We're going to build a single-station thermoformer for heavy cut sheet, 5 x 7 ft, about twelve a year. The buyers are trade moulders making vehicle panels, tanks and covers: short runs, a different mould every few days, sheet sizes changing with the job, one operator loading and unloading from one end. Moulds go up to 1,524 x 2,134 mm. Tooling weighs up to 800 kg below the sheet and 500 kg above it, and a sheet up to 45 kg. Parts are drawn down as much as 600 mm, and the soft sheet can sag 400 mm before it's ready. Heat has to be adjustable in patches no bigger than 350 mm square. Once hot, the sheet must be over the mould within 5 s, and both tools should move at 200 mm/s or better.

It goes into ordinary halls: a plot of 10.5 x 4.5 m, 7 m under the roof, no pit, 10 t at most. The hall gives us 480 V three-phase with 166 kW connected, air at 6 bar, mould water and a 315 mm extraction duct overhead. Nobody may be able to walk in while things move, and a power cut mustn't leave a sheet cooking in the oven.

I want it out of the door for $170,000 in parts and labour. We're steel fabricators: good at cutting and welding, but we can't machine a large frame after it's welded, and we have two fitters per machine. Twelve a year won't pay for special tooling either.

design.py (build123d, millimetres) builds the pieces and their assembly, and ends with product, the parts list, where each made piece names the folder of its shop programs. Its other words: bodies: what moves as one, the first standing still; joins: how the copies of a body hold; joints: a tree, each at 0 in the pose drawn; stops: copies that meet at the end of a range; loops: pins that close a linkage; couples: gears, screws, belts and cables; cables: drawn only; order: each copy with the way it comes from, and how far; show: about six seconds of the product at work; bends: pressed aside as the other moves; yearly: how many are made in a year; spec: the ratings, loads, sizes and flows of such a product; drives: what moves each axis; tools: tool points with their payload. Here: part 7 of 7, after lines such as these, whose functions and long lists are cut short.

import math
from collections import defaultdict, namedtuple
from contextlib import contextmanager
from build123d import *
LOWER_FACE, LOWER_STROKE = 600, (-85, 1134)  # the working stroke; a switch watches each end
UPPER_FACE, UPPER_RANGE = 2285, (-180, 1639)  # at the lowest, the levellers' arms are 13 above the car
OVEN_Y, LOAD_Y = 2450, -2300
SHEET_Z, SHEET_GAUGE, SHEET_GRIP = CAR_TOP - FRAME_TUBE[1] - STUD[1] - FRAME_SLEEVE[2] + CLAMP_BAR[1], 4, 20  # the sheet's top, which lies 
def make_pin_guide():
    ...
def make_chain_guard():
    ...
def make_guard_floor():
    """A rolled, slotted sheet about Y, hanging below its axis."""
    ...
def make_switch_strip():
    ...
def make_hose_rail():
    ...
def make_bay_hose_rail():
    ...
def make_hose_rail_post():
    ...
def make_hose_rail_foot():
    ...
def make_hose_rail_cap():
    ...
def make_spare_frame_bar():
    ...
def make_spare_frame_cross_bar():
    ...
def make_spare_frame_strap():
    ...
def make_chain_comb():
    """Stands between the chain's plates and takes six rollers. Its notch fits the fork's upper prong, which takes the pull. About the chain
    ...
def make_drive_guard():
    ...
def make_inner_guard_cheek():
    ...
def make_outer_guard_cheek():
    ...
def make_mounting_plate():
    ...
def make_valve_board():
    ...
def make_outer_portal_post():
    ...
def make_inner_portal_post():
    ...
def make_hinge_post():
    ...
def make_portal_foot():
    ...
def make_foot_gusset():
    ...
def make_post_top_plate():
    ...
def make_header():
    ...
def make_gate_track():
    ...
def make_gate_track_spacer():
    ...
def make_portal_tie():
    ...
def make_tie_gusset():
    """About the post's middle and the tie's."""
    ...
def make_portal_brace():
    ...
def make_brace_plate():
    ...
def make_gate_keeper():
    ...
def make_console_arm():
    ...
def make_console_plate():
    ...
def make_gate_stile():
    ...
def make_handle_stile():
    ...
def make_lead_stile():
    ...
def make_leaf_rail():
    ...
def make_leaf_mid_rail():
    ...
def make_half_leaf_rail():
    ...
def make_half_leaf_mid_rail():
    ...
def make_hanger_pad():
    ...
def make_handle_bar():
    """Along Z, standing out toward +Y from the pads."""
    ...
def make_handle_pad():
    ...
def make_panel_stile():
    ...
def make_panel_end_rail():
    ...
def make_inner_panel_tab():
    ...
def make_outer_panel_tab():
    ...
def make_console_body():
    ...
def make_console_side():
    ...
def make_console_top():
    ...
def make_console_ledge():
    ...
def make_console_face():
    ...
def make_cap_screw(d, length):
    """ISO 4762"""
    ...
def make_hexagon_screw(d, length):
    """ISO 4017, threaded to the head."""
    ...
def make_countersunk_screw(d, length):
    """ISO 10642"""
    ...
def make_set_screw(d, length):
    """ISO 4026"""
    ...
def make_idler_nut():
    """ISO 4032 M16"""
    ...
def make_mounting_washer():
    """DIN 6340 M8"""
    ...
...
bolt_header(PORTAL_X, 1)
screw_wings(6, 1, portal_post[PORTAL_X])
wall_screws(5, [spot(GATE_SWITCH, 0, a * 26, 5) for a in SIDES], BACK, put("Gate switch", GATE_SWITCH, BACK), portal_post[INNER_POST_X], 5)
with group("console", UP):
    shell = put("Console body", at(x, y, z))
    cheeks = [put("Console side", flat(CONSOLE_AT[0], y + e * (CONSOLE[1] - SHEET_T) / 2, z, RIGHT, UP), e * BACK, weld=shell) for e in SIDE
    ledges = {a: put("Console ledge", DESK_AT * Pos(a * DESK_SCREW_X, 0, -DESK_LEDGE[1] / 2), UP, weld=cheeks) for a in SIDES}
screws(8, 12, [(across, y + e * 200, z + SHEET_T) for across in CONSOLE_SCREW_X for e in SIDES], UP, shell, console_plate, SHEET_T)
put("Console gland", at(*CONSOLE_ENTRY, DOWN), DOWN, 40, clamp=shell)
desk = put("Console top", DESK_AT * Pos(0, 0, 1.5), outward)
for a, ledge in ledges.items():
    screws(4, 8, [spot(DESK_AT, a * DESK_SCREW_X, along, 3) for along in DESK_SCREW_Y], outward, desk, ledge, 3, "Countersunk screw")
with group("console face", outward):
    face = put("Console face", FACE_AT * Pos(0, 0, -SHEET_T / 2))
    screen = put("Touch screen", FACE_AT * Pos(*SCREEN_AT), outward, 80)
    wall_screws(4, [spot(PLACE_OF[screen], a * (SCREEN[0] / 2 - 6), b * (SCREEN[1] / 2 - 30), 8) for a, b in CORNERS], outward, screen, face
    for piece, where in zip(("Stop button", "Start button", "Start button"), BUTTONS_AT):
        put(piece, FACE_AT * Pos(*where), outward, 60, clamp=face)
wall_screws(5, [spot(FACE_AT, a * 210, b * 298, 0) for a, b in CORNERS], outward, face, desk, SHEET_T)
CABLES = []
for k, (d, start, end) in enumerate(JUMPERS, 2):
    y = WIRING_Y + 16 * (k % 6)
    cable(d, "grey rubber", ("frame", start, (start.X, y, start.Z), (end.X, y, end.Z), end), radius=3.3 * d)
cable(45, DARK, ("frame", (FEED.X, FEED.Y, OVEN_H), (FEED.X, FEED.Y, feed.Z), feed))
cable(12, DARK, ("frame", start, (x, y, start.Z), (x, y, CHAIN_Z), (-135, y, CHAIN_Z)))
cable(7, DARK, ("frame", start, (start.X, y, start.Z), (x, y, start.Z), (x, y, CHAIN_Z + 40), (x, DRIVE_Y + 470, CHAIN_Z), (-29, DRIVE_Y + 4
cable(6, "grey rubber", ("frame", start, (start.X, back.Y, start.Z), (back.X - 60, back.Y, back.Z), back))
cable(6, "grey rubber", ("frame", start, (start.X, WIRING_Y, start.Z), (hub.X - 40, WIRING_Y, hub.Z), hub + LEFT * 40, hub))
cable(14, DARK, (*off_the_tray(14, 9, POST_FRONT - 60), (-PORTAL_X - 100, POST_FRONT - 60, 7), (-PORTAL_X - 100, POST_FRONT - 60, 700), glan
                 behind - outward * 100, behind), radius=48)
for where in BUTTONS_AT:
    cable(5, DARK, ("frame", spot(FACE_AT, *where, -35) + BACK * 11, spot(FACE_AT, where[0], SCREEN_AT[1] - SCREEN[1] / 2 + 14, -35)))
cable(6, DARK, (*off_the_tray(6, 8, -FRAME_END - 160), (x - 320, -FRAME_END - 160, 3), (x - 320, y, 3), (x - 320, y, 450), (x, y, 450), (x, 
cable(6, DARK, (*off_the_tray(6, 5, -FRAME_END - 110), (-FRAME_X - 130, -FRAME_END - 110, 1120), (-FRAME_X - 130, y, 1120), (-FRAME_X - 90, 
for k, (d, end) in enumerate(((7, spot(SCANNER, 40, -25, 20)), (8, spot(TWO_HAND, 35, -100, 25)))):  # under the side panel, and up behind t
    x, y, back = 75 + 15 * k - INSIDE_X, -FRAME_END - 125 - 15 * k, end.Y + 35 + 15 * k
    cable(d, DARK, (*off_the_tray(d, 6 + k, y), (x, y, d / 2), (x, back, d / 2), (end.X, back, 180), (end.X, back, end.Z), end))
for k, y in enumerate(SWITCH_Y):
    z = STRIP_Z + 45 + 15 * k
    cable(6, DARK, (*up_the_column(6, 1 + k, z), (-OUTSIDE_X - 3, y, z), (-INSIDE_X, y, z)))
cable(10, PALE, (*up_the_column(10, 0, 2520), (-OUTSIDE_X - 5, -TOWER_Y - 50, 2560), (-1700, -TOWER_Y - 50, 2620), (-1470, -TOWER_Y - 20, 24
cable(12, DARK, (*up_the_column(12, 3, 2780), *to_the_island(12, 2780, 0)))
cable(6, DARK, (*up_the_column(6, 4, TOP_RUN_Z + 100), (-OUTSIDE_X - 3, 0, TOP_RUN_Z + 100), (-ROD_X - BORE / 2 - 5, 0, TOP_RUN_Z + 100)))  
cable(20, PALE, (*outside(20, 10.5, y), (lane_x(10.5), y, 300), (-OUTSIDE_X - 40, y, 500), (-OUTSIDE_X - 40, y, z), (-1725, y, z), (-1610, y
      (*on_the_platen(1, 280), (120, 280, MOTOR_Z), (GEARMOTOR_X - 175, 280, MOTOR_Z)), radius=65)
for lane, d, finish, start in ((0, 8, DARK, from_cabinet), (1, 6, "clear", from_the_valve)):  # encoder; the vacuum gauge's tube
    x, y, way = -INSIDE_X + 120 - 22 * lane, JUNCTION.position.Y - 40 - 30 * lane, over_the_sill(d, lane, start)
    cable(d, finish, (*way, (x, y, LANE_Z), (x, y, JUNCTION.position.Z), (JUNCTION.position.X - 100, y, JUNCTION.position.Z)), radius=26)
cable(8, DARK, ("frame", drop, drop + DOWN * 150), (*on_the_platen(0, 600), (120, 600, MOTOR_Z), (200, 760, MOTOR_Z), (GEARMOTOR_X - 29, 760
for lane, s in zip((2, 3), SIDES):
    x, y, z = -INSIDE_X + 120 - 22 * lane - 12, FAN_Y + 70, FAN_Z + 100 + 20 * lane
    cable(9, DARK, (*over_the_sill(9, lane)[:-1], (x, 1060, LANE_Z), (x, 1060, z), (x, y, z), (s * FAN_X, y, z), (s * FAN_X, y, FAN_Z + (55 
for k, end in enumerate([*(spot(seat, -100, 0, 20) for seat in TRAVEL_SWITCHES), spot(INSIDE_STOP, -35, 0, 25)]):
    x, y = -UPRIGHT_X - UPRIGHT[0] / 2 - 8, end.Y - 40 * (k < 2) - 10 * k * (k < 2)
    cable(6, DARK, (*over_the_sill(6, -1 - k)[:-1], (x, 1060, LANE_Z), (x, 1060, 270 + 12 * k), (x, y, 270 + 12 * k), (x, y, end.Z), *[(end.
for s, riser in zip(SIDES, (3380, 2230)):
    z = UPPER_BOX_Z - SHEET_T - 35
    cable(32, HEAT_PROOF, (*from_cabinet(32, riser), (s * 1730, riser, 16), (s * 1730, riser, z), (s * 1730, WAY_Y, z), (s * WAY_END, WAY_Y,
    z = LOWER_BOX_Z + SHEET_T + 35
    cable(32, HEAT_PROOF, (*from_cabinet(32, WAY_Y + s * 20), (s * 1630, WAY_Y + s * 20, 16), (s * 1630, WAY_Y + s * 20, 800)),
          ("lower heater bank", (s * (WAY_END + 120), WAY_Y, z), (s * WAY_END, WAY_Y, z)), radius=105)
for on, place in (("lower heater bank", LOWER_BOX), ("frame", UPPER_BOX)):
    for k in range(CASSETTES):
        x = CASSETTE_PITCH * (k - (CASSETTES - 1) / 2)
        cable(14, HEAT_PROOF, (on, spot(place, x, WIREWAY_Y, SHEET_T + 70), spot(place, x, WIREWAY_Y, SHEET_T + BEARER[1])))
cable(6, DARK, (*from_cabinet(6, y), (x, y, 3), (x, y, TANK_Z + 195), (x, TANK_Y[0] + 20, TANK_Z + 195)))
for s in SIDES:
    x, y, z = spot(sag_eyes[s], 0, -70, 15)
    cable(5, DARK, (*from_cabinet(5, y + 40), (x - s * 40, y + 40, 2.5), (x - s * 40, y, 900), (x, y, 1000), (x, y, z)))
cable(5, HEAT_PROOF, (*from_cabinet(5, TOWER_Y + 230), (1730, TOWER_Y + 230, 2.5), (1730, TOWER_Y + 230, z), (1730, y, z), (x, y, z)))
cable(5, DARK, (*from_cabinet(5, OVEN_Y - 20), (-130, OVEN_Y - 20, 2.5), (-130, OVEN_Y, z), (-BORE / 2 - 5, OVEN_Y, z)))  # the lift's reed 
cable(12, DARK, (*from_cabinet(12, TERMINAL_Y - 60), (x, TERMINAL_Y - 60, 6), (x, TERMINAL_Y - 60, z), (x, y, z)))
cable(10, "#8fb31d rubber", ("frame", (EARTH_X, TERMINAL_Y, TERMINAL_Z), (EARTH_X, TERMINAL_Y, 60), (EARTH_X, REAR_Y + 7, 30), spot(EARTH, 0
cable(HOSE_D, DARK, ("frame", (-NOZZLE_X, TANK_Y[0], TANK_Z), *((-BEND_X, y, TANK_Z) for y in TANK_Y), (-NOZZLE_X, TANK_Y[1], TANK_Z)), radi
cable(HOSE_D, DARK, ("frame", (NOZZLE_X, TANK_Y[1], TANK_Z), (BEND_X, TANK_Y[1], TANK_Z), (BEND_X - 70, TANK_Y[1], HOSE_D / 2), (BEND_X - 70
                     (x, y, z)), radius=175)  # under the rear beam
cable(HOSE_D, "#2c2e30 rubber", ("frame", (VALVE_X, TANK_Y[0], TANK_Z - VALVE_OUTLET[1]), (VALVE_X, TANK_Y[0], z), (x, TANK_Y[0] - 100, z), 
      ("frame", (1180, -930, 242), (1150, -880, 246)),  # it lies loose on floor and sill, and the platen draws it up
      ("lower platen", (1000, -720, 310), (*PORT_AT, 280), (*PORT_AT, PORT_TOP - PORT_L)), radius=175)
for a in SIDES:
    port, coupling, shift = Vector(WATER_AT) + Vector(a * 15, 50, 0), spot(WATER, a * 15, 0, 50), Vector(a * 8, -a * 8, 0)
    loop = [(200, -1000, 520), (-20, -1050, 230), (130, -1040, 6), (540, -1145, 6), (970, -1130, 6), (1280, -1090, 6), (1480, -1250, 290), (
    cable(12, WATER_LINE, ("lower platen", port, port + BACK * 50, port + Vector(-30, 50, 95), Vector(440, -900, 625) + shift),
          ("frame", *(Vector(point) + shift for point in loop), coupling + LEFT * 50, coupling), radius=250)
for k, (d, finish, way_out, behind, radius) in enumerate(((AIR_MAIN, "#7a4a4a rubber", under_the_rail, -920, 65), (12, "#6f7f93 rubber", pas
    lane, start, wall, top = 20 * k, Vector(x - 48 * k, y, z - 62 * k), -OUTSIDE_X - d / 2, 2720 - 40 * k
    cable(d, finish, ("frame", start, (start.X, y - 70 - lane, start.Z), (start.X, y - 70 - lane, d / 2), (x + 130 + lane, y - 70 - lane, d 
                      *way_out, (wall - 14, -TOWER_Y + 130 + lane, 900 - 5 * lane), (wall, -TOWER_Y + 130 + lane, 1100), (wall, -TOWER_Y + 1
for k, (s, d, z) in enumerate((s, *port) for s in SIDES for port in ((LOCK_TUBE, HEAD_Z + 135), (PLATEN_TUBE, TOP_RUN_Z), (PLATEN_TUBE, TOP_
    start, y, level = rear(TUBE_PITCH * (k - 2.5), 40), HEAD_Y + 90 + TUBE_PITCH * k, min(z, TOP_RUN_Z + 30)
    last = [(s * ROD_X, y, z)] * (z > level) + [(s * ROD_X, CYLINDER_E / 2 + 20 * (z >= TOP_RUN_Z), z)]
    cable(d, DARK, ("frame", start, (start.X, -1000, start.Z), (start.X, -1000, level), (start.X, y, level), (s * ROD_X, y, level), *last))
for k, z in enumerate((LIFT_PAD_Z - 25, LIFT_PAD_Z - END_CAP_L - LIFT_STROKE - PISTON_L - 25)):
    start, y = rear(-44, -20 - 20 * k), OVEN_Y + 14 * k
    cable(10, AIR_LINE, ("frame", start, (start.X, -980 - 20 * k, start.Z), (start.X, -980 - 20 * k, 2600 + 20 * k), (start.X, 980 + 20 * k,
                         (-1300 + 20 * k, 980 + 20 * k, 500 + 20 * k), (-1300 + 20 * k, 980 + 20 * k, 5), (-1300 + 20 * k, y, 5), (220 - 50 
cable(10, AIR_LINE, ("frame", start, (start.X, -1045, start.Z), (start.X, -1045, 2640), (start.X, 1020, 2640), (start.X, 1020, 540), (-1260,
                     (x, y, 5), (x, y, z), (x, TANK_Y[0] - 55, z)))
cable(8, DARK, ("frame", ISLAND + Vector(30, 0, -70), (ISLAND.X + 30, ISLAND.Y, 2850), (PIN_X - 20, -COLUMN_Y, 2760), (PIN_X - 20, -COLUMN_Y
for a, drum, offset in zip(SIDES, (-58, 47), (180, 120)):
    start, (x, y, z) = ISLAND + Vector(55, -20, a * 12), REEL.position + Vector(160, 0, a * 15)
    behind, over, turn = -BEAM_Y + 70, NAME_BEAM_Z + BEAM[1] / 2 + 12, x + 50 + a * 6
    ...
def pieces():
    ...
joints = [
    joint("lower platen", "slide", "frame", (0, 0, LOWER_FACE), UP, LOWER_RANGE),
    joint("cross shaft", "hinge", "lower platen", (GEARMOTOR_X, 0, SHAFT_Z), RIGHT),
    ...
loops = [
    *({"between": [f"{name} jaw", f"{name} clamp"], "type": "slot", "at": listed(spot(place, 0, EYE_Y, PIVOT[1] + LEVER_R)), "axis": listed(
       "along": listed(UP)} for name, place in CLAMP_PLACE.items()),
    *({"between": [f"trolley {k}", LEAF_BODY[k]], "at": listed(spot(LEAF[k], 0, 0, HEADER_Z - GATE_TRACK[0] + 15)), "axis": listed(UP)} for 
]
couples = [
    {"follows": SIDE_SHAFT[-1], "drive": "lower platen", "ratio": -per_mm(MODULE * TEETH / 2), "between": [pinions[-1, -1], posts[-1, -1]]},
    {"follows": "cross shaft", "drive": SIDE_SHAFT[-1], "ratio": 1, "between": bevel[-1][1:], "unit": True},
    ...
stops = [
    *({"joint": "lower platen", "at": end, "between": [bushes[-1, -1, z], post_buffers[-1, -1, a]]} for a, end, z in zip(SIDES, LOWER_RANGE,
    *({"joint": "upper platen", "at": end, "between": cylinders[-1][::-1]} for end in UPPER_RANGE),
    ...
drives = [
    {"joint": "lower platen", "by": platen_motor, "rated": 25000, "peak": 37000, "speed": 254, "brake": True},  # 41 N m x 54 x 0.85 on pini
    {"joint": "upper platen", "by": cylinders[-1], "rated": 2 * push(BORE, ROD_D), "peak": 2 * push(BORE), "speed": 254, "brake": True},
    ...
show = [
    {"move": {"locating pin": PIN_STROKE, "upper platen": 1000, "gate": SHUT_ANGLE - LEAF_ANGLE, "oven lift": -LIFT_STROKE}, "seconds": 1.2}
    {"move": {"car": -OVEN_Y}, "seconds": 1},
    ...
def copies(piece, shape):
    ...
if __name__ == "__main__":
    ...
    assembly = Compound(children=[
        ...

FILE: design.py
        *copies("Idler nut", make_idler_nut()),  # Idler nut
        *copies("Chain comb", make_chain_comb()),  # Chain comb
        *copies("Roller chain", make_roller_chain()),  # Roller chain
        *copies("Drive guard", make_drive_guard()),  # Drive guard
        *copies("Inner guard cheek", make_inner_guard_cheek()),  # Inner guard cheek
        *copies("Outer guard cheek", make_outer_guard_cheek()),  # Outer guard cheek
        *copies("Chain guard", make_chain_guard()),  # Chain guard
        *copies("Guard mesh", make_guard_mesh()),  # Guard mesh
        *copies("Guard floor", make_guard_floor()),  # Guard floor
        *copies("Pin guide", make_pin_guide()),  # Pin guide
        *copies("Pin cylinder", make_pin_cylinder()),  # Pin cylinder
        *copies("Locating pin", make_locating_pin()),  # Locating pin
        *copies("Cooling fan", make_cooling_fan()),  # Cooling fan
        *copies("Fan impeller", make_fan_impeller()),  # Fan impeller
        *copies("Hose reel", make_hose_reel()),  # Hose reel
        *copies("Reel hose", make_reel_hose()),  # Reel hose
        *copies("Valve island", make_valve_island()),  # Valve island
        *copies("Junction box", make_junction_box()),  # Junction box
        *copies("Travel switch", make_travel_switch()),  # Travel switch
        *copies("Stop box", make_stop_box()),  # Stop box
        *copies("Two hand station", make_two_hand_station()),  # Two hand station
        *copies("Laser scanner", make_laser_scanner()),  # Laser scanner
        *copies("Cable tray", make_cable_tray()),  # Cable tray
        *copies("Panel gland", make_panel_gland()),  # Panel gland
        *copies("Switch strip", make_switch_strip()),  # Switch strip
        *copies("Limit switch", make_limit_switch()),  # Limit switch
        *copies("Switch wand", make_switch_wand()),  # Switch wand
        *copies("Spare frame bar", make_spare_frame_bar()),  # Spare frame bar
        *copies("Spare frame cross bar", make_spare_frame_cross_bar()),  # Spare frame cross bar
        *copies("Spare frame strap", make_spare_frame_strap()),  # Spare frame strap
        *copies("Air unit", make_air_unit()),  # Air unit
        *copies("Air lever", make_air_lever()),  # Air lever
        *copies("Hose rail", make_hose_rail()),  # Hose rail
        *copies("Hose rail cap", make_hose_rail_cap()),  # Hose rail cap
        *copies("Hose rail post", make_hose_rail_post()),  # Hose rail post
        *copies("Hose rail foot", make_hose_rail_foot()),  # Hose rail foot
        *copies("Bay hose rail", make_bay_hose_rail()),  # Bay hose rail
        *copies("Vacuum pump", make_vacuum_pump()),  # Vacuum pump
        *copies("Earth lug", make_earth_lug()),  # Earth lug
        *copies("Lock washer", make_lock_washer()),  # Lock washer
        *copies("Cabinet", make_cabinet()),  # Cabinet
        *copies("Supply gland", make_supply_gland()),  # Supply gland
        *copies("Motor gland", make_motor_gland()),  # Motor gland
        *copies("Encoder gland", make_encoder_gland()),  # Encoder gland
        *copies("Cable entry plate", make_cable_entry_plate()),  # Cable entry plate
        *copies("Mounting plate", make_mounting_plate()),  # Mounting plate
        *copies("Mounting washer", make_mounting_washer()),  # Mounting washer
        *copies("Main switch", make_main_switch()),  # Main switch
        *copies("Fuse block", make_fuse_block()),  # Fuse block
        *copies("Heater contactor", make_heater_contactor()),  # Heater contactor
        *copies("Power supply", make_power_supply()),  # Power supply
        *copies("Safety relay", make_safety_relay()),  # Safety relay
        *copies("PLC", make_plc()),  # PLC
        *copies("Relay rack", make_relay_rack()),  # Relay rack
        *copies("Platen inverter", make_platen_inverter()),  # Platen inverter
        *copies("Braking resistor", make_braking_resistor()),  # Braking resistor
        *copies("Car inverter", make_car_inverter()),  # Car inverter
        *copies("Motor starter", make_motor_starter()),  # Motor starter
        *copies("Backup battery", make_backup_battery()),  # Backup battery
        *copies("Terminal row", make_terminal_row()),  # Terminal row
        *copies("Board spacer", make_board_spacer()),  # Board spacer
        *copies("Valve board", make_valve_board()),  # Valve board
        *copies("Switch handle", make_switch_handle()),  # Switch handle
        *copies("Cabinet fan", make_cabinet_fan()),  # Cabinet fan
        *copies("Stop button", make_stop_button()),  # Stop button
        *copies("Cabinet door", make_cabinet_door()),  # Cabinet door
        *copies("Outer portal post", make_outer_portal_post()),  # Outer portal post
        *copies("Portal foot", make_portal_foot()),  # Portal foot
        *copies("Foot gusset", make_foot_gusset()),  # Foot gusset
        *copies("Post top plate", make_post_top_plate()),  # Post top plate
        *copies("Portal brace", make_portal_brace()),  # Portal brace
        *copies("Brace plate", make_brace_plate()),  # Brace plate
        *copies("Panel stile", make_panel_stile()),  # Panel stile
        *copies("Panel end rail", make_panel_end_rail()),  # Panel end rail
        *copies("Panel mesh", make_panel_mesh()),  # Panel mesh
        *copies("Console arm", make_console_arm()),  # Console arm
        *copies("Console plate", make_console_plate()),  # Console plate
        *copies("Inner portal post", make_inner_portal_post()),  # Inner portal post
        *copies("Gate keeper", make_gate_keeper()),  # Gate keeper
        *copies("Header", make_header()),  # Header
        *copies("Gate track", make_gate_track()),  # Gate track
        *copies("Gate track spacer", make_gate_track_spacer()),  # Gate track spacer
        *copies("Portal tie", make_portal_tie()),  # Portal tie
        *copies("Tie gusset", make_tie_gusset()),  # Tie gusset
        *copies("Outer panel tab", make_outer_panel_tab()),  # Outer panel tab
        *copies("Inner panel tab", make_inner_panel_tab()),  # Inner panel tab
        *copies("Gate buffer", make_gate_buffer()),  # Gate buffer
        *copies("Lead stile", make_lead_stile()),  # Lead stile
        *copies("Leaf rail", make_leaf_rail()),  # Leaf rail
        *copies("Handle stile", make_handle_stile()),  # Handle stile
        *copies("Leaf mid rail", make_leaf_mid_rail()),  # Leaf mid rail
        *copies("Hanger pad", make_hanger_pad()),  # Hanger pad
        *copies("Leaf mesh", make_leaf_mesh()),  # Leaf mesh
        *copies("Handle bar", make_handle_bar()),  # Handle bar
        *copies("Handle pad", make_handle_pad()),  # Handle pad
        *copies("Gate trolley", make_gate_trolley()),  # Gate trolley
        *copies("Gate hanger", make_gate_hanger()),  # Gate hanger
        *copies("Gate switch key", make_gate_switch_key()),  # Gate switch key
        *copies("Hinge pin wing", make_hinge_pin_wing()),  # Hinge pin wing
        *copies("Hinge eye wing", make_hinge_eye_wing()),  # Hinge eye wing
        *copies("Gate stile", make_gate_stile()),  # Gate stile
        *copies("Half leaf rail", make_half_leaf_rail()),  # Half leaf rail
        *copies("Half leaf mid rail", make_half_leaf_mid_rail()),  # Half leaf mid rail
        *copies("Half leaf mesh", make_half_leaf_mesh()),  # Half leaf mesh
        *copies("Hinge post", make_hinge_post()),  # Hinge post
        *copies("Gate switch", make_gate_switch()),  # Gate switch
        *copies("Console body", make_console_body()),  # Console body
        *copies("Console side", make_console_side()),  # Console side
        *copies("Console ledge", make_console_ledge()),  # Console ledge
        *copies("Console gland", make_console_gland()),  # Console gland
        *copies("Console top", make_console_top()),  # Console top
        *copies("Console face", make_console_face()),  # Console face
        *copies("Touch screen", make_touch_screen()),  # Touch screen
        *copies("Start button", make_start_button()),  # Start button
        *copies("Cap screw M8x25", make_cap_screw(8, 25)),  # Cap screw M8x25
        *copies("Set screw M8x12", make_set_screw(8, 12)),  # Set screw M8x12
        *copies("Cap screw M12x35", make_cap_screw(12, 35)),  # Cap screw M12x35
        *copies("Cap screw M12x40", make_cap_screw(12, 40)),  # Cap screw M12x40

        *copies("Cap screw M14x35", make_cap_screw(14, 35)),  # Cap screw M14x35
        *copies("Rivet nut M6", make_flush_nut("Rivet nut", 6)),  # Rivet nut M6
        *copies("Cap screw M6x45", make_cap_screw(6, 45)),  # Cap screw M6x45
        *copies("Weld nut M10", make_flush_nut("Weld nut", 10)),  # Weld nut M10
        *copies("Set screw M6x8", make_set_screw(6, 8)),  # Set screw M6x8
        *copies("Countersunk screw M10x30", make_countersunk_screw(10, 30)),  # Countersunk screw M10x30
        *copies("Cap screw M14x30", make_cap_screw(14, 30)),  # Cap screw M14x30
        *copies("Set screw M8x20", make_set_screw(8, 20)),  # Set screw M8x20
        *copies("Cap screw M5x16", make_cap_screw(5, 16)),  # Cap screw M5x16
        *copies("Weld nut M12", make_flush_nut("Weld nut", 12)),  # Weld nut M12
        *copies("Cap screw M12x25", make_cap_screw(12, 25)),  # Cap screw M12x25
        *copies("Countersunk screw M8x20", make_countersunk_screw(8, 20)),  # Countersunk screw M8x20
        *copies("Rivet nut M8", make_flush_nut("Rivet nut", 8)),  # Rivet nut M8
        *copies("Cap screw M8x30", make_cap_screw(8, 30)),  # Cap screw M8x30
        *copies("Cap screw M12x30", make_cap_screw(12, 30)),  # Cap screw M12x30
        *copies("Cap screw M8x20", make_cap_screw(8, 20)),  # Cap screw M8x20
        *copies("Cap screw M6x12", make_cap_screw(6, 12)),  # Cap screw M6x12
        *copies("Cap screw M16x30", make_cap_screw(16, 30)),  # Cap screw M16x30
        *copies("Stainless screw M6x20", make_cap_screw(6, 20)),  # Stainless screw M6x20
        *copies("Stainless screw M6x25", make_cap_screw(6, 25)),  # Stainless screw M6x25
        *copies("Set screw M4x10", make_set_screw(4, 10)),  # Set screw M4x10
        *copies("Cap screw M6x50", make_cap_screw(6, 50)),  # Cap screw M6x50
        *copies("Set screw M4x5", make_set_screw(4, 5)),  # Set screw M4x5
        *copies("Cap screw M10x60", make_cap_screw(10, 60)),  # Cap screw M10x60
        *copies("Cap screw M12x120", make_cap_screw(12, 120)),  # Cap screw M12x120
        *copies("Cap screw M6x40", make_cap_screw(6, 40)),  # Cap screw M6x40
        *copies("Cap screw M10x35", make_cap_screw(10, 35)),  # Cap screw M10x35
        *copies("Rivet nut M5", make_flush_nut("Rivet nut", 5)),  # Rivet nut M5
        *copies("Cap screw M6x20", make_cap_screw(6, 20)),  # Cap screw M6x20
        *copies("Cap screw M6x30", make_cap_screw(6, 30)),  # Cap screw M6x30
        *copies("Cap screw M6x16", make_cap_screw(6, 16)),  # Cap screw M6x16
        *copies("Cap screw M10x30", make_cap_screw(10, 30)),  # Cap screw M10x30
        *copies("Cap screw M16x120", make_cap_screw(16, 120)),  # Cap screw M16x120
        *copies("Hexagon screw M10x80", make_hexagon_screw(10, 80)),  # Hexagon screw M10x80
        *copies("Cap screw M8x12", make_cap_screw(8, 12)),  # Cap screw M8x12
        *copies("Cap screw M10x20", make_cap_screw(10, 20)),  # Cap screw M10x20
        *copies("Weld nut M8", make_flush_nut("Weld nut", 8)),  # Weld nut M8
        *copies("Cap screw M5x30", make_cap_screw(5, 30)),  # Cap screw M5x30
        *copies("Cap screw M3x16", make_cap_screw(3, 16)),  # Cap screw M3x16
        *copies("Cap screw M8x16", make_cap_screw(8, 16)),  # Cap screw M8x16
        *copies("Rivet nut M4", make_flush_nut("Rivet nut", 4)),  # Rivet nut M4
        *copies("Cap screw M4x16", make_cap_screw(4, 16)),  # Cap screw M4x16
        *copies("Cap screw M4x10", make_cap_screw(4, 10)),  # Cap screw M4x10
        *copies("Cap screw M6x35", make_cap_screw(6, 35)),  # Cap screw M6x35
        *copies("Countersunk screw M5x16", make_countersunk_screw(5, 16)),  # Countersunk screw M5x16
        *copies("Countersunk screw M4x8", make_countersunk_screw(4, 8)),  # Countersunk screw M4x8
        *copies("Cap screw M4x20", make_cap_screw(4, 20)),  # Cap screw M4x20
    ])

product = {
    "name": "Single-station thermoformer, 5 x 7 ft",
    "yearly": 12,
    "pieces": pieces(),
    "bodies": dict(BODIES),
    "joins": JOINS,
    "joints": joints,
    "loops": loops,
    "couples": couples,
    "stops": stops,
    "drives": drives,
    "bends": [[wand, cam] for wand in wands],
    "tools": [{"on": lower_grid[0, 0], "at": [0, 0, LOWER_FACE], "payload_kg": 800}, {"on": rod_pads[1], "at": [0, 0, UPPER_FACE], "payload_kg": 500},
              {"on": member[-1], "at": [0, OVEN_Y, SHEET_Z], "payload_kg": 45}],
    "cables": CABLES,
    "order": ORDER,
    "show": show,
    "spec": {"grams": 7500000,
             "volts": 480, "watts": 166000, "hot": {name: degrees for piece, degrees in (("Heater cassette", 550), ("Heater screen", 350), ("Heater wireway", 120)) for name in PLACE_OF if name.startswith(piece)}},
}
